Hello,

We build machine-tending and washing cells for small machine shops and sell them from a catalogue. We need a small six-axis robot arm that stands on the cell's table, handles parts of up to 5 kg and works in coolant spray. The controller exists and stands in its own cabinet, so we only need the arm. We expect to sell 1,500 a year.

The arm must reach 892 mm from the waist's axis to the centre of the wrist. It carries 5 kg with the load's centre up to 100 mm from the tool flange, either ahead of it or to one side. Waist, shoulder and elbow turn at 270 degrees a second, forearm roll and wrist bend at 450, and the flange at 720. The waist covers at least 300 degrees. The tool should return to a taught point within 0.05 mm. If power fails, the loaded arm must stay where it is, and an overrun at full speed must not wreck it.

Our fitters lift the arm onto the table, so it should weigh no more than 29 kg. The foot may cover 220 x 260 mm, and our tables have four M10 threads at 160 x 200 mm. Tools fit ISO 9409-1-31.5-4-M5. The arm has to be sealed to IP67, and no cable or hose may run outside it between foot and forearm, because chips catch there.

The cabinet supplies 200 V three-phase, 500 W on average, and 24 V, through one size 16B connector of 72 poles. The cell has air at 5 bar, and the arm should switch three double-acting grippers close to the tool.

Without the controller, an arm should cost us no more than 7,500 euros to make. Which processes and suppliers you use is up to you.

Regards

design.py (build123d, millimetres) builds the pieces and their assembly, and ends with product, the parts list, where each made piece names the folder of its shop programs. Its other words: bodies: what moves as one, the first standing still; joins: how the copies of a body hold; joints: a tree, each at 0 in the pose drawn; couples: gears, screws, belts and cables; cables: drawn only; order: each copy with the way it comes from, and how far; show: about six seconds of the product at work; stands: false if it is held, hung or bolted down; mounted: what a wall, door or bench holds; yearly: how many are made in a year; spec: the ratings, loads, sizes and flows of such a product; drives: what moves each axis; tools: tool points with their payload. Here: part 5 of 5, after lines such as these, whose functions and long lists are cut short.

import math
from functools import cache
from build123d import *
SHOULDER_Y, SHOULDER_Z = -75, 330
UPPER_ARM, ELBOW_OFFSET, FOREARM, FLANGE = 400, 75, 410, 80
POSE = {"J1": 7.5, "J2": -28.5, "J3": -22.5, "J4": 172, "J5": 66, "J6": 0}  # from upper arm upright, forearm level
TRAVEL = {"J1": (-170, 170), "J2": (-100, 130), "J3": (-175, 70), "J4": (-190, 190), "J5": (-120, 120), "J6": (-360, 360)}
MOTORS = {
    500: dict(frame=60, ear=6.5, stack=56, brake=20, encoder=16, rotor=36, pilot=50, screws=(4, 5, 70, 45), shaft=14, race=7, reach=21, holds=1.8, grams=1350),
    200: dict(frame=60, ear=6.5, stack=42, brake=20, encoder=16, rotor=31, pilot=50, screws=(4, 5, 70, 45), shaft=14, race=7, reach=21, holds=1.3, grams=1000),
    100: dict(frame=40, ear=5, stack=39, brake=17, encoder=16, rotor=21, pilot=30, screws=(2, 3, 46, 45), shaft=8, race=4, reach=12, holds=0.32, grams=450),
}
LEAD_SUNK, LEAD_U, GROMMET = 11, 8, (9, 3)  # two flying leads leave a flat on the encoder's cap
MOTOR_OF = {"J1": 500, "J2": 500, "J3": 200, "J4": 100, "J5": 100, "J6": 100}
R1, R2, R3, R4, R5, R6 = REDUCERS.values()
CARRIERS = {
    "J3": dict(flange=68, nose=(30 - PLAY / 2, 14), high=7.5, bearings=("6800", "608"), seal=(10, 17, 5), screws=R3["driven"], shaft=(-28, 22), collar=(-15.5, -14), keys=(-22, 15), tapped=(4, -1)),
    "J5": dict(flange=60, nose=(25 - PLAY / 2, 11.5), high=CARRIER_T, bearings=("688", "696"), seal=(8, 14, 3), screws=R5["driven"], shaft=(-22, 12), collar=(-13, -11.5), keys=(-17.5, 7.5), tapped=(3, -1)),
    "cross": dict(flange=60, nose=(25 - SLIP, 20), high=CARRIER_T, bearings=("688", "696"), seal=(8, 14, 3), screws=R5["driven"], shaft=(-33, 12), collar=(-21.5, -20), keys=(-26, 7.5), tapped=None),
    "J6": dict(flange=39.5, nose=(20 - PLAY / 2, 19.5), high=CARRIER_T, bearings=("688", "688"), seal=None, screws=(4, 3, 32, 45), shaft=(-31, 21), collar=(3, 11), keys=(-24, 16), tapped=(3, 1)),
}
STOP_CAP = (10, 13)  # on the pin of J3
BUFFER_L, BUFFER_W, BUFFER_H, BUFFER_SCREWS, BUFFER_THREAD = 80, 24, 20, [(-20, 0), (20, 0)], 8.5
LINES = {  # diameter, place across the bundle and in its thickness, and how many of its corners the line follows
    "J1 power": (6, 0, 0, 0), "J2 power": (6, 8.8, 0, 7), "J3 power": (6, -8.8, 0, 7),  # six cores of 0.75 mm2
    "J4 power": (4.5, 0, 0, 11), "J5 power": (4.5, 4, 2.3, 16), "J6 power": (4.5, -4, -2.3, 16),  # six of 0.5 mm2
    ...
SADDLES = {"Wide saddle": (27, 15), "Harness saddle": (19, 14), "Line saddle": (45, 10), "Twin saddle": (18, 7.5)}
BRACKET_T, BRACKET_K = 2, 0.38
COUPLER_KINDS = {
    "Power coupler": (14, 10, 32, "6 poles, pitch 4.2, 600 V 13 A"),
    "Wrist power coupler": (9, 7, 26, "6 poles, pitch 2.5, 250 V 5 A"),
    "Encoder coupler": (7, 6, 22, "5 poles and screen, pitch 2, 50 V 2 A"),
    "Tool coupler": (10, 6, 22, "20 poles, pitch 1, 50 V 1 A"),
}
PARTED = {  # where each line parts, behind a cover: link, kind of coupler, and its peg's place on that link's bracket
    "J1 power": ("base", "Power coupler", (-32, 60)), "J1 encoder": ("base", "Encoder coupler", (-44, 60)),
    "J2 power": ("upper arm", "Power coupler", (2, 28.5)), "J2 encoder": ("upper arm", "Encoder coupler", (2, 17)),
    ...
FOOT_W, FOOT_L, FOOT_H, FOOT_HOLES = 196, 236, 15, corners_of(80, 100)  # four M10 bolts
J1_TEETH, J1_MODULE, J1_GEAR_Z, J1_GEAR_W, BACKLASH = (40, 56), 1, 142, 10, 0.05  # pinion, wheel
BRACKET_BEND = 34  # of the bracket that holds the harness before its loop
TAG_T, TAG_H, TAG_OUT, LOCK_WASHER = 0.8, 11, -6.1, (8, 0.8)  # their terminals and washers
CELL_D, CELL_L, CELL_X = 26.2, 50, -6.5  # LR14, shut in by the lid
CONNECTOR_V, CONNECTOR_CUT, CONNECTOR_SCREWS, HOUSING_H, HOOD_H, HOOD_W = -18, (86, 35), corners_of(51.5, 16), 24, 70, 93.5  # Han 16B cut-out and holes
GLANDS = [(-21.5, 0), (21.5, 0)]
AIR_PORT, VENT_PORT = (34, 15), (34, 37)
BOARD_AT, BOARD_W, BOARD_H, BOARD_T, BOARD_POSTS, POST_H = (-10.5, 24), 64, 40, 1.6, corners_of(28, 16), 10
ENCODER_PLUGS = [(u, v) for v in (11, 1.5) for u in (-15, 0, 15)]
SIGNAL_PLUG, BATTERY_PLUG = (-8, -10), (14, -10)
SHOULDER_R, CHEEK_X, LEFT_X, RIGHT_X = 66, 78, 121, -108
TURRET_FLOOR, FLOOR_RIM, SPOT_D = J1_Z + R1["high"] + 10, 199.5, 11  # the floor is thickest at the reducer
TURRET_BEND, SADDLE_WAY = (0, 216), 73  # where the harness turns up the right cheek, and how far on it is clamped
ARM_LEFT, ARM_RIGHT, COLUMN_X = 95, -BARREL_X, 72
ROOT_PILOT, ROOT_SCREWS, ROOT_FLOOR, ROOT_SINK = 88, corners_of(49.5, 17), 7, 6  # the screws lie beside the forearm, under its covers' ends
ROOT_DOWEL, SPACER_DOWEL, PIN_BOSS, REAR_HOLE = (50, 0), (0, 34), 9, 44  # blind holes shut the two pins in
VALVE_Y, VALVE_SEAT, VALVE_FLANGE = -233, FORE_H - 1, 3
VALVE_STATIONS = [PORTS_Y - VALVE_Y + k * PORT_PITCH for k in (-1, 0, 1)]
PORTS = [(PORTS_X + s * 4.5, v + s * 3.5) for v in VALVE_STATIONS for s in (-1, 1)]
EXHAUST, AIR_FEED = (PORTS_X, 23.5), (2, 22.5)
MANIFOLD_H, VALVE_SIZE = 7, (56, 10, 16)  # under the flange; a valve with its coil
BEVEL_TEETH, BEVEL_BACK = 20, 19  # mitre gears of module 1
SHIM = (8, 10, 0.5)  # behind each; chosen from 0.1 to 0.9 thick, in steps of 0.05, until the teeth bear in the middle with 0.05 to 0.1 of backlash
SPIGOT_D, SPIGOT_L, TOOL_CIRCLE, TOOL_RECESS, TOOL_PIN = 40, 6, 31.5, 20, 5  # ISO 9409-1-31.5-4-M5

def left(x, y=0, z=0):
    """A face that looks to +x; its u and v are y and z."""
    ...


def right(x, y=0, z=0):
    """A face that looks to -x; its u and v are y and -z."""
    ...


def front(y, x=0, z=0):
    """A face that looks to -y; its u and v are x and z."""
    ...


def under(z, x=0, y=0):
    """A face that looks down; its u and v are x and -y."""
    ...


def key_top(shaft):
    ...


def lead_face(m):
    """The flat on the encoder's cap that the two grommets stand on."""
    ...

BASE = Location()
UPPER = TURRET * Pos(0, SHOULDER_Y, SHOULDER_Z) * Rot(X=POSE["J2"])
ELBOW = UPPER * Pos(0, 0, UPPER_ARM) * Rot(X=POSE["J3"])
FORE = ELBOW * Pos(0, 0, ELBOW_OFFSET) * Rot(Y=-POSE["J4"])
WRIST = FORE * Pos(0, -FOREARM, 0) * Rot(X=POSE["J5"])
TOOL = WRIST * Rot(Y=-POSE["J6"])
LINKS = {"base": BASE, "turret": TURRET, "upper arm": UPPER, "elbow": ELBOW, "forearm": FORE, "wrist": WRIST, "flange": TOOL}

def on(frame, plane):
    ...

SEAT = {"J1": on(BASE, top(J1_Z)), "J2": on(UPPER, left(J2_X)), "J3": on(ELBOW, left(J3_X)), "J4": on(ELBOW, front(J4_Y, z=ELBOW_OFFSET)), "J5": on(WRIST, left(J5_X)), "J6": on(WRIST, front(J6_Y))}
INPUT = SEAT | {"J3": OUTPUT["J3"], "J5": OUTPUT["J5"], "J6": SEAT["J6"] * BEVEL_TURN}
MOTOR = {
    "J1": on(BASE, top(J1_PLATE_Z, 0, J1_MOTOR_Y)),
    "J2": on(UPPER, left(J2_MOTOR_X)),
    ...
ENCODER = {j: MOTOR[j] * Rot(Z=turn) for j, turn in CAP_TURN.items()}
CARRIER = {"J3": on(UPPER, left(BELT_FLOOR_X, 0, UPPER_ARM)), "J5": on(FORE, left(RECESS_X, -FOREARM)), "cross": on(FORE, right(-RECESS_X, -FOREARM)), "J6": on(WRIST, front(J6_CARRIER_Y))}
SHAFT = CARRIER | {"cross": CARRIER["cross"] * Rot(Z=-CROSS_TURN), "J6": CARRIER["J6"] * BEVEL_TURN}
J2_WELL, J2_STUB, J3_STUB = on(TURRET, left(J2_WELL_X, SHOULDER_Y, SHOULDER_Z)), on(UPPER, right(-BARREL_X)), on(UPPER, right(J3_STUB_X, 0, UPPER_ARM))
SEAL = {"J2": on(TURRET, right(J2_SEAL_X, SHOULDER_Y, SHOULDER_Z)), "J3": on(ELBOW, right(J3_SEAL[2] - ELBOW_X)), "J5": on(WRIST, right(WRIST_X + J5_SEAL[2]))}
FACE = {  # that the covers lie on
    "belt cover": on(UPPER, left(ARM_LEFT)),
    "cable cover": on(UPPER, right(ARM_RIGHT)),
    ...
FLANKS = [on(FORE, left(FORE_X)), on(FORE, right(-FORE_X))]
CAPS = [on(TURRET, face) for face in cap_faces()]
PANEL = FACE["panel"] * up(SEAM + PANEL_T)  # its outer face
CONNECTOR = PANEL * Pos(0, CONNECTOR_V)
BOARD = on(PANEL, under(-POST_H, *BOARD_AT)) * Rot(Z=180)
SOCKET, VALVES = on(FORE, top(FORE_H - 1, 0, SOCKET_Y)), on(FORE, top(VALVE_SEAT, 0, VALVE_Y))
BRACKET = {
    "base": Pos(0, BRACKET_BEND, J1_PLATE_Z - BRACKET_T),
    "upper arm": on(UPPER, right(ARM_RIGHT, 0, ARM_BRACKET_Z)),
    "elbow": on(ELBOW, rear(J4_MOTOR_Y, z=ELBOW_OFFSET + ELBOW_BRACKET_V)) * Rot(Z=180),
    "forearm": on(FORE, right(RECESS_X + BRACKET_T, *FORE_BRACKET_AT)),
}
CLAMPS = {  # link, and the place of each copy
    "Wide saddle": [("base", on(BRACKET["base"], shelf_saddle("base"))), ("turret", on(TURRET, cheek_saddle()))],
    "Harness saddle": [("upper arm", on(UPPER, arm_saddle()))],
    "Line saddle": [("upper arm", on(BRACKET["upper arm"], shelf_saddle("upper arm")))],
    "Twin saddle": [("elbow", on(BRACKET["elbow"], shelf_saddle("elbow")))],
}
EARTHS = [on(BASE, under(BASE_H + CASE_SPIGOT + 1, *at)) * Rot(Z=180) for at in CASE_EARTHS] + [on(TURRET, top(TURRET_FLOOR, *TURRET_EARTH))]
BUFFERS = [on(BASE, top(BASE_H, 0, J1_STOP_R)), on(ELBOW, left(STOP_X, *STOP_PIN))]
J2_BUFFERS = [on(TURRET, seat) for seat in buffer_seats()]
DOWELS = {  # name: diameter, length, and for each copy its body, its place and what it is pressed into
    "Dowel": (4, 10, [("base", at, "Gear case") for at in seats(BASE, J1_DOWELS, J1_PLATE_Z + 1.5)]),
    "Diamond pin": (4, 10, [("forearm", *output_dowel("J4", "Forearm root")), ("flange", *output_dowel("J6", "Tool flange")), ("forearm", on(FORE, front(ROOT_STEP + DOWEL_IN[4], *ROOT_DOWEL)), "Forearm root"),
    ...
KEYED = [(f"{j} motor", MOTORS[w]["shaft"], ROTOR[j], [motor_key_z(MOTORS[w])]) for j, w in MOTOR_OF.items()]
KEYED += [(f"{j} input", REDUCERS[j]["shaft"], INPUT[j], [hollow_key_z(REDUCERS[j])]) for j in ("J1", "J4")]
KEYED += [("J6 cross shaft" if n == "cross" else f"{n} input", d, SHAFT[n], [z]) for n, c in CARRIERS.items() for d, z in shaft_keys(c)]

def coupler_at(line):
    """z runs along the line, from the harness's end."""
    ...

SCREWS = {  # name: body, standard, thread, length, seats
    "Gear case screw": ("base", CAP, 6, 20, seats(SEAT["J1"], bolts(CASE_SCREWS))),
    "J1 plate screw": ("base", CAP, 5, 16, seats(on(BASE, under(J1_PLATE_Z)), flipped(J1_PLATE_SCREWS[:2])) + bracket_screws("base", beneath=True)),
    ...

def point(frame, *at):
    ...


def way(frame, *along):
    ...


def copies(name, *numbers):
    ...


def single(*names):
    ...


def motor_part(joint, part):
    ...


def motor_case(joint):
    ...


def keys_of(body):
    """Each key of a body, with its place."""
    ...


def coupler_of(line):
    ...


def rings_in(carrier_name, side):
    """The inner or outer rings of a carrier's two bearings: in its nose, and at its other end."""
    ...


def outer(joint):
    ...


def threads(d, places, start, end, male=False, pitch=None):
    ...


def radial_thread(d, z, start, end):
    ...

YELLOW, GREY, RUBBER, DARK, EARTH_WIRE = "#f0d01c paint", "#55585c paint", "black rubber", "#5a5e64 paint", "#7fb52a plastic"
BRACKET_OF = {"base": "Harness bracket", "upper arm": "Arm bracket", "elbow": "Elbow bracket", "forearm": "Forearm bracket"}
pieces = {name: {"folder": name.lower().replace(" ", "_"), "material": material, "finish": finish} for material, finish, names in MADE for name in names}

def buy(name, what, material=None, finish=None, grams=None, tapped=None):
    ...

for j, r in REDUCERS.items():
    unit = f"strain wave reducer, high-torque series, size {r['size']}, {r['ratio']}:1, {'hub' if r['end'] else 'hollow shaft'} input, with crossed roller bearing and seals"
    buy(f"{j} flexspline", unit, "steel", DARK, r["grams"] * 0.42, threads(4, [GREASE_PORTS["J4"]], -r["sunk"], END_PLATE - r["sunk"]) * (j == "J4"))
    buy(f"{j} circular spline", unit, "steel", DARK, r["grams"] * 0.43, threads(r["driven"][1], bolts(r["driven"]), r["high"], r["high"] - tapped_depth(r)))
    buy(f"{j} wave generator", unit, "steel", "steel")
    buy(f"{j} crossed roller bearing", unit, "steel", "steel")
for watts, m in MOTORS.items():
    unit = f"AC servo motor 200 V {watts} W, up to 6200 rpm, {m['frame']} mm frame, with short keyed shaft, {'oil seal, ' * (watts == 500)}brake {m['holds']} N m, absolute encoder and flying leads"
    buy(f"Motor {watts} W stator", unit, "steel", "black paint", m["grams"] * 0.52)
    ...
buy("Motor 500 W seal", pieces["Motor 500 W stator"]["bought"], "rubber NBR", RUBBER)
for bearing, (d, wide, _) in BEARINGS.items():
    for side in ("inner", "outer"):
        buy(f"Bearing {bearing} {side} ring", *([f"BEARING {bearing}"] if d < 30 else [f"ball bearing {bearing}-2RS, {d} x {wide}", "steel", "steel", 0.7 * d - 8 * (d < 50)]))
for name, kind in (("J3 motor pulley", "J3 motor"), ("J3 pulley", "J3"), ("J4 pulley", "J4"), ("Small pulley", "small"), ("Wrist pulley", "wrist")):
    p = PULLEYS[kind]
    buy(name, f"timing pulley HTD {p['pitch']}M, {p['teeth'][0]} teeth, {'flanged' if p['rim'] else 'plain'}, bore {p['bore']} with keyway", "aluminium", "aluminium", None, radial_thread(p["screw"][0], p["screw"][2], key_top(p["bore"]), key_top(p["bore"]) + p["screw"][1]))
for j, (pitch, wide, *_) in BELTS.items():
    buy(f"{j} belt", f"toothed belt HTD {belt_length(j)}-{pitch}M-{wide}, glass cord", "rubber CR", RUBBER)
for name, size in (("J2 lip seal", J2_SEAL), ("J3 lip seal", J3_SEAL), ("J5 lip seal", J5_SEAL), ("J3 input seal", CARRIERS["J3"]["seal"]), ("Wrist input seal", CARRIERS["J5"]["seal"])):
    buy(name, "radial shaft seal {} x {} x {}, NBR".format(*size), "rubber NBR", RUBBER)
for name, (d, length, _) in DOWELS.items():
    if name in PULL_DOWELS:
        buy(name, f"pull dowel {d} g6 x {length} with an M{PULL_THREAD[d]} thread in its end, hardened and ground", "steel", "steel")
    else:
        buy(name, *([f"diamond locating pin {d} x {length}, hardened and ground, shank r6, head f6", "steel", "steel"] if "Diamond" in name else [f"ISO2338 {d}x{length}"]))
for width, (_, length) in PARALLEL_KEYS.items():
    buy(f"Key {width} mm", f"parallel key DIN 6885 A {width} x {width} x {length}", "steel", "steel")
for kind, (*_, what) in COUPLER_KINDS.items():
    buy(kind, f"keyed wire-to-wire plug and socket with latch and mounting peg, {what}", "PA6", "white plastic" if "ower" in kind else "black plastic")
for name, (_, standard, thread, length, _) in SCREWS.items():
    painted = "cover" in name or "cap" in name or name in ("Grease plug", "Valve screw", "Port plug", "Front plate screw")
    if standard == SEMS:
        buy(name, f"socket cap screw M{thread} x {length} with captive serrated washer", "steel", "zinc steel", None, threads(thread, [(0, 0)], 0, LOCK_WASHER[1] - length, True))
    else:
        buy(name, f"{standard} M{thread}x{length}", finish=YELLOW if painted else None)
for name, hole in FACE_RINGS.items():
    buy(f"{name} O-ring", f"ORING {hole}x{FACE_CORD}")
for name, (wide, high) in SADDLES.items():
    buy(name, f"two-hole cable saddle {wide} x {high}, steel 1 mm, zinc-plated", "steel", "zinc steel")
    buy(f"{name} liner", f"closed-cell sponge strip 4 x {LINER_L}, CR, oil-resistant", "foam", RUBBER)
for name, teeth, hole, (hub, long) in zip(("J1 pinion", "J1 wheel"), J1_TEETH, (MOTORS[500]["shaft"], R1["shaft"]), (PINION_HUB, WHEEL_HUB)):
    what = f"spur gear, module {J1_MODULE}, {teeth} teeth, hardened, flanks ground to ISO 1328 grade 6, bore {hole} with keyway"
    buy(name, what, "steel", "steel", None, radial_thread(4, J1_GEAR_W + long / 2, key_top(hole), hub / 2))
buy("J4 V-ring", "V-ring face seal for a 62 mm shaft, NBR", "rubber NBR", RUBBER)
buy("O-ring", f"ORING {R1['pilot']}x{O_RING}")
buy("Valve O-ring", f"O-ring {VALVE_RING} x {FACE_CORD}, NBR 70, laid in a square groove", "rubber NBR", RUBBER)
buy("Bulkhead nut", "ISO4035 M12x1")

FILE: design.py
buy("Standoff", f"blind self-clinching standoff M3 x {POST_H}", "steel", "zinc steel", None, threads(3, [(0, 0)], POST_H, POST_H - 6.5))
buy("Mitre gear", f"mitre gear, module 1, {BEVEL_TEETH} teeth, bore 8 with keyway, hardened and lapped", "steel", "steel", None, radial_thread(3, BEVEL_BACK - 4, key_top(8), 8))
buy("Mitre shim", "precision shim ring {} x {} x {}".format(*SHIM), "steel", "steel")
buy("J3 stop cap", "urethane end cap {} x {}, 90 Shore A".format(*STOP_CAP), "TPU", RUBBER)
buy("J2 buffer", f"urethane bumper {BUFFER_L} x {BUFFER_W} x {BUFFER_H}, 90 Shore A, on a steel foot", "TPU", "#e3c21a plastic", 70)
buy("J4 harness wrap", f"split cable bush for a {REAR_HOLE} mm hole, NBR", "rubber NBR", RUBBER)
buy("Earth terminal", "ring terminal M4 for 1.5 mm2, bent 90 degrees, tinned", "copper", "aluminium")
buy("Connector housing", "heavy-duty connector size 16B, 72 poles, housing and hood with locking levers", "aluminium", "#8b8e92 paint", 260)
buy("Connector hood", pieces["Connector housing"]["bought"], "aluminium", "#8b8e92 paint", 280, threads(25, GLANDS, HOOD_H, HOOD_H - 8, pitch=1.5))
buy("Cable gland", "cable gland M25 x 1.5, nickel-plated brass", "brass", "chrome", 45, threads(25, [(0, 0)], 0, -7, True, 1.5))
buy("Air inlet", "bulkhead push-in union M12 x 1 for 4 mm tube", "brass", "chrome", 16, threads(12, [(0, 0)], 0, -13, True, 1))
buy("Vent", "membrane vent M12 x 1, IP67", "PA6", "black plastic", 3, threads(12, [(0, 0)], 0, -11, True, 1))
buy("Battery holder", "battery holder for four C cells, 6 V", "ABS", "black plastic", 45)
buy("Cell", "alkaline cell LR14 1.5 V", "steel", "#b87333 paint", 66)
buy("Tool socket", "circular socket with square flange and gasket, 12 poles, IP67", "brass", "chrome", 35)
buy("Exhaust valve", "exhaust silencer M5 with check valve", "brass", "brass", 2, threads(5, [(0, 0)], 0, -5, True))
buy("Valve block", "flanged manifold with three 5/2 solenoid valves, 10 mm series, 24 V 0.5 W, and a common exhaust", "aluminium", YELLOW, 75, threads(5, [*PORTS, EXHAUST], VALVE_FLANGE, VALVE_FLANGE - 6.5))
buy("Valve bank", pieces["Valve block"]["bought"], "PBT-GF30", "grey plastic", 105)

bodies = {
    "base": [],
    "turret": single("Turret", "J1 circular spline", "J2 circular spline", "J2 centring plug", "J2 lip seal", "Bearing 6812 outer ring", "Shoulder cover", "Shoulder cover gasket") + copies("Round cap", 1, 2) + copies("Cap O-ring", 1, 2)
    + ["Earth terminal-3"] + copies("J2 buffer", 1, 2),
    "upper arm": single("Upper arm", "J2 motor adapter", "J2 stub shaft", "J2 guard tube", "Bearing 6812 inner ring", "J3 circular spline", "J3 motor plate", "J3 carrier", "J3 stub shaft", "Bearing 6808 inner ring", "J3 belt", "Belt cover", "Belt cover gasket", "Cable cover", "Cable cover gasket")
    + ["O-ring-2"] + single("J2 stub O-ring", "J3 input seal") + outer("J2") + rings_in("J3", "outer"),
    "elbow": single("Elbow housing", "Bearing 6808 outer ring", "J3 lip seal", "J4 motor plate", "J4 belt", "Front plate", "Front plate O-ring", "Elbow cover", "Elbow cover gasket", "J3 stop buffer", "J3 stop cap") + outer("J3") + outer("J4"),
    "forearm": single("Forearm root", "Forearm spacer", "Forearm", "J4 circular spline", "J4 V-ring", "J4 guard tube", "J4 harness wrap", "J5 circular spline", "J5 carrier", "Wrist stub shaft", "Bearing 6805 inner ring", "J5 belt", "J6 belt", "Tool socket", "Valve block", "Valve bank", "Valve O-ring", "Exhaust valve")
    + copies("Wrist input seal", 1, 2) + copies("Wrist motor plate", 1, 2) + copies("Forearm cover", 1, 2) + copies("Forearm cover gasket", 1, 2) + rings_in("J5", "outer") + rings_in("cross", "outer"),
    "wrist": single("Wrist body", "Bearing 6805 outer ring", "J5 lip seal", "J6 carrier") + outer("J5") + outer("J6") + rings_in("J6", "outer"),
    "flange": single("Tool flange", "J6 circular spline"),
    "J1 input": single("J1 wave generator", "J1 wheel"),
    "J3 input": single("J3 wave generator", "J3 input shaft", "J3 pulley") + rings_in("J3", "inner"),
    "J4 input": single("J4 wave generator", "J4 pulley"),
    "J5 input": single("J5 wave generator", "J5 input shaft", "Wrist pulley") + rings_in("J5", "inner"),
    "J6 cross shaft": single("J6 cross shaft", "Mitre gear", "Mitre shim") + ["Wrist pulley-2"] + rings_in("cross", "inner"),
    "J6 input": single("J6 wave generator", "J6 input shaft") + ["Mitre gear-2", "Mitre shim-2"] + rings_in("J6", "inner"),
}
CARRIES_MOTOR = {"J1": "base", "J2": "upper arm", "J3": "upper arm", "J4": "elbow", "J5": "forearm", "J6": "forearm"}
ON_ROTOR = {"J1": "J1 pinion-1", "J2": "J2 wave generator-1", "J3": "J3 motor pulley-1", "J4": "Small pulley-1", "J5": "Small pulley-2", "J6": "Small pulley-3"}
for j, link in CARRIES_MOTOR.items():
    bodies[link] += motor_case(j)
    bodies[f"{j} motor"] = [motor_part(j, "rotor"), ON_ROTOR[j]]
for name, (body, *_) in SCREWS.items():
    bodies[body] += copies(name)
for name, (*_, places) in DOWELS.items():
    for k, (body, *_) in enumerate(places):
        bodies[body] += copies(name, k + 1)
for body in dict.fromkeys(body for body, *_ in KEYED):
    bodies[body] += [key for key, _ in keys_of(body)]
for line, (link, *_) in PARTED.items():
    bodies[link].append(coupler_of(line))
for link, name in BRACKET_OF.items():
    bodies[link] += single(name)
for name, places in CLAMPS.items():
    for k, (link, _) in enumerate(places):
        bodies[link] += copies(name, k + 1) + copies(f"{name} liner", k + 1)


def hinge(name, link, moves, frame, **words):
    return {"name": name, "type": "hinge", "on": link, "moves": moves, "at": point(frame), "axis": way(frame), **words}


# J3's range is the travel between upper arm and elbow housing; the controller counts it from the horizontal, together with J2's.
joints = [hinge(j, a, b, SEAT[j], range=[end - POSE[j] for end in TRAVEL[j]]) for j, a, b in zip(TRAVEL, LINKS, list(LINKS)[1:])]
joints += [hinge(f"{j} input", link, f"{j} input", INPUT[j]) for j, link in (("J1", "base"), ("J3", "upper arm"), ("J4", "elbow"), ("J5", "forearm"), ("J6", "wrist"))]
joints += [hinge(f"{j} motor", link, f"{j} motor", MOTOR[j]) for j, link in CARRIES_MOTOR.items()]
# The cross shaft runs in the forearm's stub, on the J5 axis. Its turn is counted from the wrist
joints += [hinge("J6 cross shaft", "wrist", "J6 cross shaft", SHAFT["cross"])]


def strain_wave(joint, follows, ratio):
    output = "circular spline" if ratio > 0 else "flexspline"
    return {"follows": follows, "drive": joint, "ratio": ratio, "between": single(f"{joint} wave generator", f"{joint} {output}"), "unit": True}


# Against the flexspline the wave generator turns ratio + 1 times the circular spline's way; against the circular spline, ratio times backward.
couples = [
    strain_wave("J1", "J1 input", R1["ratio"] + 1),
    strain_wave("J2", "J2 motor", -R2["ratio"] - 1),
    strain_wave("J3", "J3 input", -R3["ratio"]),
    strain_wave("J4", "J4 input", R4["ratio"] + 1),
    strain_wave("J5", "J5 input", -R5["ratio"]),
    strain_wave("J6", "J6 input", R6["ratio"] + 1),
    {"follows": "J1 motor", "drive": "J1 input", "ratio": -J1_TEETH[1] / J1_TEETH[0], "between": single("J1 pinion", "J1 wheel")},
    {"follows": "J3 motor", "drive": "J3 input", "between": single("J3 motor pulley", "J3 pulley"), "belt": "J3 belt-1"},
    {"follows": "J4 motor", "drive": "J4 input", "between": single("Small pulley", "J4 pulley"), "belt": "J4 belt-1"},
    {"follows": "J5 motor", "drive": "J5 input", "between": ["Small pulley-2", "Wrist pulley-1"], "belt": "J5 belt-1"},
    {"follows": "J6 cross shaft", "drive": "J6 input", "ratio": -1, "between": copies("Mitre gear", 1, 2)},
    {"follows": "J6 motor", "drive": "J6 cross shaft", "between": ["Small pulley-3", "Wrist pulley-2"], "belt": "J6 belt-1"},
]
# rated: the motor's torque through its gearing at 72%, or what the reducer bears on average; peak: the reducer's limit
RATINGS = {"J1": (110, 178, 270), "J2": (138, 217, 270), "J3": (55, 107, 270), "J4": (17, 44, 450), "J5": (18, 55, 450), "J6": (9, 23, 720)}
drives = [{"joint": j, "by": [motor_part(j, "stator"), motor_part(j, "rotor")], "rated": rated, "peak": peak, "speed": speed, "brake": True} for j, (rated, peak, speed) in RATINGS.items()]
drives[-1]["with"] = "J5"

HELD_IN = {"J3": ("J3 carrier", "J3 input shaft"), "J5": ("J5 carrier", "J5 input shaft"), "cross": ("Wrist stub shaft", "J6 cross shaft"), "J6": ("J6 carrier", "J6 input shaft")}
PRESSED = [("J1 guard tube", "J1 motor plate"), ("J2 guard tube", "J2 stub shaft"), ("J4 V-ring", "J4 circular spline"), ("J2 lip seal", "Turret"), ("J3 lip seal", "Elbow housing"), ("J5 lip seal", "Wrist body")]
PRESSED += [("Bearing 6812 outer ring", "Turret"), ("Bearing 6808 outer ring", "Elbow housing"), ("Bearing 6805 outer ring", "Wrist body")]
PRESSED += [("J4 harness wrap", "Forearm"), ("J3 input seal", "J3 carrier"), ("J1 stop buffer", "Base"), ("J3 stop buffer", "Elbow housing"), ("J3 stop cap", "J3 stop buffer")]
# The V-ring is stretched on, the wrap is squeezed in, and the standoffs clinch as they are pressed
joins = [[*single(a, b), "press"] for a, b in PRESSED] + [[*single("J4 guard tube", "Forearm root"), "snap"]]
joins += [[f"Wrist input seal-{k + 1}", f"{sleeve}-1", "press"] for k, sleeve in enumerate(("J5 carrier", "Wrist stub shaft"))]
# Outer rings are pressed in by their own face. The inner rings of the input shafts slide on, with medium retaining compound.
# The three idle bearings float: their stubs slide in greased, are screwed down last, and are drawn again by their jacking threads.
joins += [[copy, f"{seat}-1", how] for n, both in HELD_IN.items() for side, how, seat in zip(("outer", "inner"), ("press", "glue"), both) for copy in rings_in(n, side)]
joins += [[coupler_of(line), f"{BRACKET_OF[link]}-1", "snap"] for line, (link, *_) in PARTED.items()]
joins += [[f"{name} liner-{k + 1}", f"{name}-{k + 1}", "clamp"] for name, places in CLAMPS.items() for k in range(len(places))]
joins += [[f"{name}-{k + 1}", f"{piece}-1", "press"] for name, (*_, places) in DOWELS.items() for k, (*_, piece) in enumerate(places) if piece]
joins += [[copy, "Connector panel-1", "press"] for copy in copies("Standoff", 1, 2, 3, 4)]

# ---------------------------------------------------------------- harness
# The lines are loose ETFE cores of fine strands in open sleeves, greased, so that they slide on each other as a joint turns.
# They are clamped with each axis in the middle of its travel. The bundle is held on the bracket in the base, on the right cheek,
# under the cable cover and in the forearm's rear wall, which leaves 470 mm free for J1, 410 for J2 and 510 for J3 and J4.
# The lines of J2, J3 and J4 leave it after their last joint, and are clamped on their own link's bracket, just before their couplers.
# Their twist is not drawn
BEND, BUNDLE_R = 3.1, 18.5  # radius of a single line's bends, in diameters; of the bundle's
CLOSED_UP = {"J4 encoder": (-7.7, 0)}  # its place in the bundle once the lines of J2 and J3 have left
LOOP_Y, LOOP_Z, RISER_Y = BRACKET_BEND + 2 * BRACKET_T + SADDLES["Wide saddle"][1] / 2, (20, 109), 84
CHEEK_RUN, ARM_RUN = RIGHT_X - SADDLES["Wide saddle"][1] / 2, ARM_RIGHT - SADDLES["Harness saddle"][1] / 2
SPINE = [  # corners of the bundle
    ("base", 0, RISER_Y, LOOP_Z[1]), ("base", 0, LOOP_Y, LOOP_Z[1]), ("base", 0, LOOP_Y, LOOP_Z[0]), ("base", 0, 0, LOOP_Z[0]),  # the loop under J1
    ("turret", 0, *TURRET_BEND), ("turret", CHEEK_RUN, *TURRET_BEND), ("turret", CHEEK_RUN, SHOULDER_Y, SHOULDER_Z),  # round the right cheek
    ("upper arm", -59.5, 0, 0), ("upper arm", -50, 0, 208), ("upper arm", ARM_RUN, 0, 248), ("upper arm", ARM_RUN, 0, UPPER_ARM),  # through J2, and under the cable cover
    ("elbow", -36.5, 0, 0), ("elbow", -39.5, 50, ELBOW_OFFSET), ("elbow", 0, 50, ELBOW_OFFSET),  # through J3, and the loop behind J4
    ("forearm", 0, -105, 0), ("forearm", 58, -129, 0), ("forearm", 0, -153, 0), ("forearm", 0, -200, 0),  # a slack bow in root and spacer
]
FAN_Y = {"J5": -188.5, "J6": -191, "tool": -188, "air": VALVE_Y + AIR_FEED[1]}  # where the lines leave the forearm's axis
# A line's corners between the bundle and its coupler; how far it runs straight before and after that;
# the corners of the lead beyond it; and how far the lead leaves its motor or socket straight.
ROUTES = {
    "J1 power": ([], 22, 28, [], 24),
    "J1 encoder": ([], 44, 14, [], 32),
    "J2 power": ([(-46, -37, 130)], 31, 21, [(-46, 42, 205), (-20, 12, 160)], 25),
    "J2 encoder": ([(-58, -26, 120)], 28, 20, [(-56, 34, 215), (-28, 22, 195), (-12, 2, 165)], 25),
    "J3 power": ([(-54, 14, 60), (-42, 4, 120), (-32, -38, 195)], 31, 19, [], 21),
    "J3 encoder": ([(-60, 16, 60), (-48, 14, 130)], 30, 20, [], 12),
    "J4 power": ([], 26, 20, [(31, 37, 66)], 17),
    "J4 encoder": ([], 25, 18, [], 14),
    "J5 power": ([], 11.5, 16, [], 15),
    "J5 encoder": ([], 13, 12, [], 15),
    "J6 power": ([], 14, 15, [], 0),
    "J6 encoder": ([], 13, 13, [], 15),
    "tool": ([], 12, 52.5, [], 17),
}
PINS = {"J1 power": 38, "J3 power": 28, "J6 power": 19, "tool": 11, "J4 power": -10, "signal": -2.5, "J5 power": -18, "J2 power": -33}  # along the connector

# Each line from the connector panel lies in a service loop in the base, so that the panel can be drawn out by a hand's width to plug and unplug it.
# How far the line leaves the panel straight, the loop's height, x of its first corner, and x and y of its second
SERVICE_LOOPS = {
    "J1 power": (20, 17, -44, -6, 72), "J2 power": (37, 61, 4, -12, 93), "J3 power": (21, 21, -28, -47, 49),
    "J4 power": (19, 44, -19, -44, 98), "J5 power": (25, 73, -6, -38, 97), "J6 power": (32, 79, -35, -48, 95),
    "J1 encoder": (20, 93, 8, 29, 72), "J2 encoder": (43, 82, 31, -15, 81), "J3 encoder": (27, 74, -4, -37, 53),
    "J4 encoder": (20, 72, 3, 37, 52), "J5 encoder": (31, 81, -28, -41, 85), "J6 encoder": (33, 89, 3, -24, 92),
    "tool": (26, 51, -27, -47, 85), "air": (36, 85, 8, 41, 44), "cells": (35, 33, 49, 34, 7), "earth": (18, 30, -49, 38, 81),
}


def spot(link, *at):
    return link, Vector(point(LINKS[link], *at))


def lead(link, frame, out=0):
    """A cable's end on that face, or a corner so far out from it."""
    return link, Vector(point(frame, 0, 0, out))


def in_bundle(line):
    """The corners of one line at its place in the bundle, each with the radius that it has there."""
    (_, across, layer, corners), spine, path, before = LINES[line], [spot(*corner) for corner in SPINE], [], Vector(1, 0, 0)
    for (_, a), (link, b), (_, c) in list(zip(spine, spine[1:], spine[2:]))[:corners]:
        if len(path) == LINES["J3 power"][3]:
            across, layer = CLOSED_UP.get(line, (across, layer))
        comes, goes = (b - a).normalized(), (c - b).normalized()
        normal = comes.cross(goes).normalized()
        side = math.copysign(1, normal.dot(before))
        before = normal * side
        path.append((link, b + before * across + before.cross(comes + goes) / (1 + comes.dot(goes)) * layer, BUNDLE_R - side * layer))
    if corners == len(spine) - 2:
        x, _, z = (FORE.inverse() * Pos(path[-1][1])).position
        path.append(spot("forearm", x, FAN_Y[line.split()[0]], z))
    return path


def cable(path, d, finish=RUBBER):
    """Straight runs, and an arc at each corner."""
    ways = [(b[1] - a[1]).normalized() for a, b in zip(path, path[1:])]
    through = [(*path[0], ways[0])]
    for (link, at, *given), comes, goes in zip(path[1:], ways, ways[1:]):
        half, radius = math.radians(comes.get_angle(goes)) / 2, max([*given, BEND * d])
        middle = at + (goes - comes).normalized() * radius * (1 / math.cos(half) - 1)
        through += [(link, at - comes * radius * math.tan(half), comes), *[(link, middle, (comes + goes).normalized())] * (half > 0.4), (link, at + goes * radius * math.tan(half), goes)]
    through.append((*path[-1], ways[-1]))
    return {"d": d, "finish": finish, "through": [[link, [round(v, 2) for v in at], [round(v, 4) for v in along]] for link, at, along in through]}


def on_connector(line):
    return on(CONNECTOR, under(-12, PINS[line]))


def on_board(place):
    return BOARD * Pos(*place, BOARD_T)


def from_panel(line, plug, onward=()):
    """The service loop. A line of the harness rises from it to the height of its next corner."""
    out, height, x, *far = SERVICE_LOOPS[line]
    loop = [lead("base", plug), lead("base", plug, out), spot("base", x, point(plug, 0, 0, out)[1], height), spot("base", *far, height)]
    return [*loop, spot("base", *far, onward[0][1].Z), *onward] if onward else loop


def from_earth(k, link):
    return [lead(link, EARTHS[k] * Pos(0, TAG_OUT, TAG_H), out) for out in (0, 9)]


def parted_line(line):
    """The harness up to the coupler, and the lead from there to the motor or the tool socket."""
    (link, kind, _), (before, back, past, after, out), joint, signal, coupler = PARTED[line], ROUTES[line], line.split()[0], "encoder" in line, coupler_at(line)
    start = on_board(ENCODER_PLUGS[int(joint[1]) - 1]) if signal else on_connector(line)
    end = on(SOCKET * Rot(Z=45), left(8, 0, -12)) if line == "tool" else on(ENCODER[joint], lead_face(MOTORS[MOTOR_OF[joint]])) * Pos(LEAD_U if signal else -LEAD_U, 0, GROMMET[1])
    harness = from_panel(line, start, in_bundle(line) + [spot(link, *at) for at in before] + [lead(link, coupler, -back), lead(link, coupler)])
    onward = [lead(link, coupler, COUPLER_KINDS[kind][2] + far) for far in (0, past)] + [*[spot(link, *at) for at in after], *[lead(link, end, out)] * (out > 0), lead(link, end)]
    return [cable(path, LINES[line][0], "#d9772b plastic" if "power" in line else RUBBER) for path in (harness, onward)]


AIR_IN, AIR_OUT, EARTH_D = on(PANEL * Pos(*AIR_PORT), under(-16)), on(VALVES * Pos(*AIR_FEED), under(-MANIFOLD_H)), LINES["earth"][0]
VALVE_PLUG = on(VALVES, front(VALVE_STATIONS[0] - VALVE_SIZE[1] / 2, 5 - VALVE_SIZE[0] / 2, -MANIFOLD_H - 5))
cables = [run for line in PARTED for run in parted_line(line)] + [
    cable(from_panel("air", AIR_IN, [*in_bundle("air"), lead("forearm", AIR_OUT, 14), lead("forearm", AIR_OUT)]), LINES["air"][0], "#3c78c8 plastic"),
    cable([lead("forearm", on(SOCKET, right(-8, 0, -12)), out) for out in (0, 15)] + [lead("forearm", VALVE_PLUG)], 3),
    cable([lead("base", on_connector("signal"), out) for out in (0, 16)] + [lead("base", on_board(SIGNAL_PLUG), out) for out in (16, 0)], 4.5),
    cable([*[lead("base", on(FACE["battery lid"], under(CELL_X - CELL_D / 2 - 2, 30)), out) for out in (0, 24)], *from_panel("cells", on_board(BATTERY_PLUG))[::-1]], 3),
    cable(from_panel("earth", on(CONNECTOR, under(-12, -36, -11))) + from_earth(0, "base")[::-1], EARTH_D, EARTH_WIRE),
    cable(from_earth(1, "base") + [spot("base", LINES["earth"][1], LOOP_Y + LINES["earth"][2], 120), *in_bundle("earth")[1:], spot("turret", 7, 3, TURRET_FLOOR + TAG_H + 9)] + from_earth(2, "turret")[::-1], EARTH_D, EARTH_WIRE),
]


# ---------------------------------------------------------------- order of assembly
# Service: cells, board, harness, couplers, grease plugs, and the belts and motors of J3, J5 and J6 lie under covers. The J4 belt goes round
# the harness: to change it, the forearm's lines are unpinned from their couplers and drawn back through the guard tube.
# The forearm comes off by four screws. The J1 and J2 drives come out as units, once the turret or the upper arm is lifted off.
# After a motor or an encoder has been unplugged, its axis is set to its zero marks again.
def put(what, frame=None, side=1, travel=150):
    return {"put": what, "from": way(frame, 0, 0, side), "travel": travel} if frame else {"put": what}


def screwed(*names):
    return [put(copies(name), SCREWS[name][4][0], 1, SCREWS[name][3] + 10) for name in names]


def group(name, frame, side, travel, *steps):
    """What is built aside, and then put in."""
    return [{"group": name, "steps": flat_list(steps)}, put([f"@{name}"], frame, side, travel)]


def flat_list(steps):
    return [step for entry in steps for step in (entry if isinstance(entry, list) else [entry])]


def reducer(joint):
    return outer(joint) + single(f"{joint} circular spline", f"{joint} wave generator")


def bearing(size):
    return single(f"Bearing {size} inner ring", f"Bearing {size} outer ring")


def keyed(body):
    return [put([key], at, 1, 6) for key, at in keys_of(body)]


def pinned(name, k):
    return put(copies(name, k), DOWELS[name][2][k - 1][1], 1, DOWELS[name][1] + 5)


def coupled(line, *moves):
    """A coupler is plugged together outside, and its peg is pushed into the bracket."""
    return {"put": [coupler_of(line)], "path": [way(coupler_at(line), 0, 8, 0), *[way(LINKS[PARTED[line][0]], *move) for move in moves]]}


def clamped(name, screw, k=0, travel=25):
    """The lines, with the liner round them, are laid on their seat, and the saddle is screwed down over them."""
    return [*[put(copies(piece, k + 1), CLAMPS[name][k][1], 1, travel) for piece in (f"{name} liner", name)], *screwed(screw)]


def motor_on(joint, plate, *first):
    """A motor with its key, screwed to its plate."""
    return [put(motor_case(joint) + [motor_part(joint, "rotor")]), *keyed(f"{joint} motor"), *first, put([plate], MOTOR[joint], 1, 40), *screwed(f"{joint} motor screw")]


def belt_motor(joint, plate):
    return motor_on(joint, plate) + [put([ON_ROTOR[joint]], MOTOR[joint], 1, 30), *screwed(f"{joint} motor pulley screw")]


def shaft_in(name, body, shim=None):
    """A carrier with its seal, bearings, shaft and keys. The shaft comes from its collar's side; behind a seal the outer bearing goes in last, once the lip has been seen to lie right."""
    (sleeve, shaft), at, side = HELD_IN[name], CARRIER[name], math.copysign(1, CARRIERS[name]["collar"][0])
    seal = [put([copy], at, -1, 25) for n, copy in (("J3", "J3 input seal-1"), ("J5", "Wrist input seal-1"), ("cross", "Wrist input seal-2")) if n == name]
    near, far = (put(list(pair), at, end, 25) for pair, end in zip(zip(rings_in(name, "inner"), rings_in(name, "outer")), (-1, 1)))
    through = put(single(shaft), at, side, 60)
    return [put(single(sleeve)), *seal, near, *([through, far] if seal else [far, through]), *[put([shim], at, -1, 15)] * bool(shim), *keyed(body)]


def covered(face, cover, gasket, screw):
    return [put([gasket], face, 1, 40), put([cover], face, 1, 60), *screwed(screw)]


def cover_on(name, cover, screw):
    return covered(FACE[name], f"{cover}-1", f"{name.capitalize()} gasket-1", screw)


def belt_on(joint):
    """The endless belt is laid on the motor's pulley and pushed sideways onto the plain one, while the motor's plate is loose"""
    return {"put": single(f"{joint} belt"), "in_place": "wound"}


J4_MOTOR_WAY = [way(ELBOW, 0, 8, 0), way(ELBOW, 0, 0, 8), way(ELBOW, 0, 120, 130)]
order = flat_list([
    put(single("Base")),
    group("J1 drive", BASE, 1, 160,
          put(single("Gear case")), put(copies("Dowel", 1, 2), BASE, -1, 20), put(single("O-ring"), BASE, 1, 30),
          put(copies("Earth terminal", 1, 2), EARTHS[0], 1, 30), screwed("Base earth screw"),
          group("J1 reducer", BASE, 1, 60, put(reducer("J1")), keyed("J1 input"), put(single("J1 wheel"), BASE, -1, 30), screwed("J1 wheel screw")), screwed("J1 ring screw"),
          group("J1 motor", BASE, -1, 90, motor_on("J1", "J1 motor plate-1", put(single("J1 pinion"), BASE, 1, 30), *screwed("J1 pinion screw")), put(single("J1 guard tube"), BASE, 1, 20), screwed("Gear grease plug")),
          put(single("Harness bracket"), BASE, -1, 30), screwed("J1 plate screw")),
    screwed("Gear case screw"), put(single("J1 stop buffer"), BASE, 1, 40),
    group("turret", BASE, 1, 60, put(single("Turret")), pinned("Diamond pin of J1", 1), put(single("J2 lip seal"), SEAL["J2"], 1, 40), put(bearing("6812"), SEAL["J2"], 1, 40),
          *[[put(copies("J2 buffer", k + 1), at, 1, 30), put(copies("J2 buffer screw", 2 * k + 1, 2 * k + 2), at, 1, 30)] for k, at in enumerate(J2_BUFFERS)]),
    screwed("J1 output screw", "J1 grease plug"), put(["Earth terminal-3"], EARTHS[2], 1, 50), screwed("Turret earth screw"), covered(CAPS[0], "Round cap-1", "Cap O-ring-1", "Top cap screw"),
    group("upper arm", UPPER, 1, 180,
          put(single("Upper arm")),
          group("J2 drive", SEAT["J2"], 1, 160, motor_on("J2", "J2 motor adapter-1"), put(["O-ring-2"], SEAT["J2"], 1, 30), put(reducer("J2"), SEAT["J2"], 1, 40), screwed("J2 hub screw, thread lock")),
          screwed("J2 ring screw")),
    pinned("Long dowel", 1), put(single("J2 centring plug"), J2_WELL, 1, 60), screwed("J2 output screw", "J2 grease plug"),
    put(single("J2 stub O-ring"), J2_STUB, 1, 50), put(single("J2 stub shaft"), J2_STUB, 1, 50), screwed("J2 stub screw"), put(single("J2 guard tube"), J2_STUB, 1, 40),
    group("elbow", UPPER, 1, 140,
          put(single("Elbow housing")), put(bearing("6808"), SEAL["J3"], 1, 30), put(single("J3 lip seal"), SEAL["J3"], 1, 20),
          put(reducer("J3"), SEAT["J3"], 1, 50), screwed("J3 ring screw"), put(single("J3 stop buffer"), BUFFERS[1], 1, 30), put(single("J3 stop cap"), BUFFERS[1], 1, 20),
          group("J4 reducer", SEAT["J4"], 1, 60, put(reducer("J4")), screwed("J4 grease plug"), keyed("J4 input"), put(single("J4 pulley"), SEAT["J4"], -1, 30), screwed("J4 pulley screw")), screwed("J4 ring screw"),
          {"group": "J4 motor", "steps": belt_motor("J4", "J4 motor plate-1")}, {"put": ["@J4 motor"], "path": J4_MOTOR_WAY}, belt_on("J4"), screwed("J4 plate screw"),
          covered(FACE["front plate"], "Front plate-1", "Front plate O-ring-1", "Front plate screw"), put(single("J4 V-ring"), SEAT["J4"], 1, 20)),
    pinned("Long dowel", 2), group("J3 input", CARRIER["J3"], 1, 70, shaft_in("J3", "J3 input"), put(single("J3 pulley"), CARRIER["J3"], 1, 30), screwed("J3 pulley screw")),
    screwed("J3 output screw", "J3 hub screw, thread lock", "J3 grease plug", "J3 filler plug"), put(single("J3 stub shaft"), J3_STUB, 1, 40), screwed("J3 stub screw, thread lock"),
    group("J3 motor", MOTOR["J3"], 1, 120, belt_motor("J3", "J3 motor plate-1")), belt_on("J3"), screwed("J3 plate screw"),
    group("forearm root", SEAT["J4"], 1, 30, put(single("Forearm root")), pinned("Diamond pin", 1), pinned("Diamond pin", 3)), screwed("J4 output screw"), put(single("J4 guard tube"), SEAT["J4"], 1, 160),
    group("forearm", SEAT["J4"], 1, 30,
          put(single("Forearm")), put(single("Valve O-ring"), VALVES, 1, 10), put(single("Valve block", "Valve bank"), VALVES, 1, 30), screwed("Valve screw", "Port plug"),
          put(single("Tool socket", "Exhaust valve"), SOCKET, 1, 30), screwed("Socket screw"),
          put(single("J4 harness wrap"), SEAT["J4"], -1, 20), pinned("Diamond pin", 4), put(single("Forearm spacer"), SEAT["J4"], -1, 20), screwed("Forearm screw"),
          group("wrist", FLANKS[0] * Rot(Y=-90), 1, 130,
                put(single("Wrist body")), put(bearing("6805"), SEAL["J5"], 1, 30), put(single("J5 lip seal"), SEAL["J5"], 1, 20), screwed("Grease plug"),
                group("J6 input", CARRIER["J6"], 1, 60, shaft_in("J6", "J6 input", "Mitre shim-2")), screwed("J6 carrier screw"),
                {"put": ["Mitre gear-2"], "path": [way(WRIST, 0, 14, 0), way(WRIST, 60, 0, 0)]}, screwed("J6 gear screw"),
                put(reducer("J6"), SEAT["J6"], 1, 30), screwed("J6 ring screw", "J6 hub screw, thread lock"), group("tool flange", SEAT["J6"], 1, 20, put(single("Tool flange")), pinned("Diamond pin", 2)), screwed("Flange screw"),
                put(reducer("J5"), SEAT["J5"], 1, 40), screwed("J5 ring screw")),
          pinned("J5 dowel", 1), group("J5 input", CARRIER["J5"], 1, 40, shaft_in("J5", "J5 input"), put(["Wrist pulley-1"], CARRIER["J5"], 1, 20), screwed("J5 pulley screw")), screwed("J5 output screw", "J5 hub screw, thread lock"),
          group("cross shaft", CARRIER["cross"], 1, 50, shaft_in("cross", "J6 cross shaft", "Mitre shim-1"), put(["Wrist pulley-2"], CARRIER["cross"], 1, 20), put(["Mitre gear-1"], CARRIER["cross"], -1, 20), screwed("Cross pulley screw", "Cross gear screw")),
          screwed("Wrist stub screw, thread lock")),
    [{"put": [copy], "path": [way(FORE, 0, -60, 0), way(FORE, u, 0, 0)]} for copy, (u, _) in zip(copies("Spacer screw"), ROOT_SCREWS)],
    *[group(f"{j} motor", MOTOR[j], 1, 90, belt_motor(j, f"Wrist motor plate-{k}")) + [belt_on(j)] + screwed(f"{j} plate screw") for k, j in ((1, "J5"), (2, "J6"))],
    clamped("Wide saddle", "Base saddle screw", travel=90), [coupled(line, (0, 12, 0), (x, 0, 0), (0, 80, 0)) for line, x in (("J1 encoder", 16), ("J1 power", 4))],
    put(single("Panel gasket"), PANEL, 1, 30),
    group("panel", PANEL, 1, 40,
          put(single("Connector panel")), put(copies("Standoff", 1, 2, 3, 4) + single("Air inlet", "Vent", "Connector housing"), PANEL, 1, 30), put(copies("Bulkhead nut", 1, 2), PANEL, -1, 25),
          screwed("Connector screw"), put(single("Encoder board"), BOARD, 1, 25), screwed("Board screw")),
    screwed("Panel screw"), put(single("Connector hood"), PANEL, 1, 40), put(copies("Cable gland", 1, 2), PANEL, 1, 20),
    group("arm bracket", BRACKET["upper arm"], 1, 90,
          put(single("Arm bracket")), [coupled(line) for line in PARTED if PARTED[line][0] == "upper arm"], clamped("Line saddle", "Line saddle screw")), screwed("Arm bracket screw"),
    clamped("Wide saddle", "Cheek saddle screw", 1), clamped("Harness saddle", "Saddle screw"),
    put(single("Elbow bracket"), BRACKET["elbow"], 1, 60), screwed("Elbow bracket screw"), [coupled(line, (0, 0, 30)) for line in ("J4 power", "J4 encoder")], clamped("Twin saddle", "Twin saddle screw"),
    put(single("Forearm bracket"), BRACKET["forearm"], -1, 80), screwed("Forearm bracket screw"), [coupled(line, (0, 12, 10), (-80, 0, 0)) for line in PARTED if PARTED[line][0] == "forearm"],
    put(single("Battery holder"), FACE["battery lid"], 1, 40), screwed("Holder screw"), [put([cell], FACE["battery lid"], 1, 40) for cell in copies("Cell", 1, 2, 3, 4)],
    *[cover_on(cover.lower(), cover, screw) for cover, screw in (("Battery lid", "Lid screw"), *((c, f"{c} screw") for c in ("Shoulder cover", "Belt cover", "Cable cover", "Elbow cover")))],
    covered(CAPS[1], "Round cap-2", "Cap O-ring-2", "Side cap screw"),
    *[covered(FLANKS[k - 1], f"Forearm cover-{k}", f"Forearm cover gasket-{k}", f"{j} cover screw") for k, j in ((1, "J5"), (2, "J6"))],
])


def move_to(seconds, *angles):
    return {"move": {j: angle - POSE[j] for j, angle in zip(POSE, angles)}, "seconds": seconds}


product = {
    "name": "Six-axis industrial robot arm, 5 kg, 892 mm reach",
    "yearly": 1500,
    "pieces": pieces,
    "bodies": bodies,
    "joins": joins,
    "joints": joints,
    "couples": couples,
    "drives": drives,
    "tools": [{"on": "Tool flange-1", "at": point(TOOL, 0, -FLANGE, 0), "payload_kg": 5}],
    # Everything is fed from the controller, in its own cabinet, through the connector on the base.
    # 200 V three-phase: one servo amplifier channel for each motor, by its orange line; 9 A peak (J1, J2) and 4.5 A (J3) on 0.75 mm2
    # and 13 A couplers, 2.7 A (J4 to J6) on 0.5 mm2 and 5 A couplers. Each motor's earth core is as thick as its phases.
    # 24 V 2 A: the brake output, by two more cores of the same cables; the brakes close when the stop circuit's two contactors drop.
    # 5 V 1 A and six serial lines: the encoder inputs, by the signal cable to the encoder board, and from there by each motor's black cable.
    # 6 V: four C cells keep the encoders' counts, by their lead to the encoder board, which has a fuse for them and one for the 5 V.
    # Earth: from the connector to one screw on the gear case, and from a second there to the turret's. Upper arm, elbow and forearm have it
    # by the earth core of their motors' cables; the wrist holds nothing live.
    # Screens: through each coupler to the sixth pin of its header, and by the board's screws and the panel to the connector's earthed housing.
    # 24 V 0.7 A with six inputs and six outputs: the tool cable to the forearm's socket, and on from there to the three valves.
    # Air at 5 bar: the blue tube from the inlet to the valves, which exhaust outside; their outlets are plugged until a tool needs them.
    # The stop buttons are on the controller and its pendant.
    "cables": cables,
    "order": order,
    "show": [
        move_to(1.3, 70, 25, 5, 0, 60, 0), move_to(0.6, 70, 42, 4, 0, 44, 90), move_to(0.6, 70, 15, 0, 0, 75, 90), move_to(1, -15, -10, -45, 90, -60, -90),
        move_to(1, -105, 25, 30, 0, 35, -180), move_to(0.6, -105, 45, 20, 0, 25, -270), move_to(1.3, *POSE.values()),
    ],
    "stands": False,
    "mounted": ["Base-1"],
    "spec": {  # as drawn, with the hood of the controller's cables, it has 32 kg
        "grams": 29000, "ip": 67, "volts": 200, "watts": 500, "mates": [["Tool flange-1", f"PCD {TOOL_CIRCLE}"], ["Base-1", f"holes {2 * FOOT_HOLES[0][0]}"]],
        "flows": [{"of": "air", "bar": 5, "in": point(PANEL, *AIR_PORT, 10), "out": point(VALVES, *PORTS[0], VALVE_FLANGE - 6.5), "bore": 2.5}],
    },
}
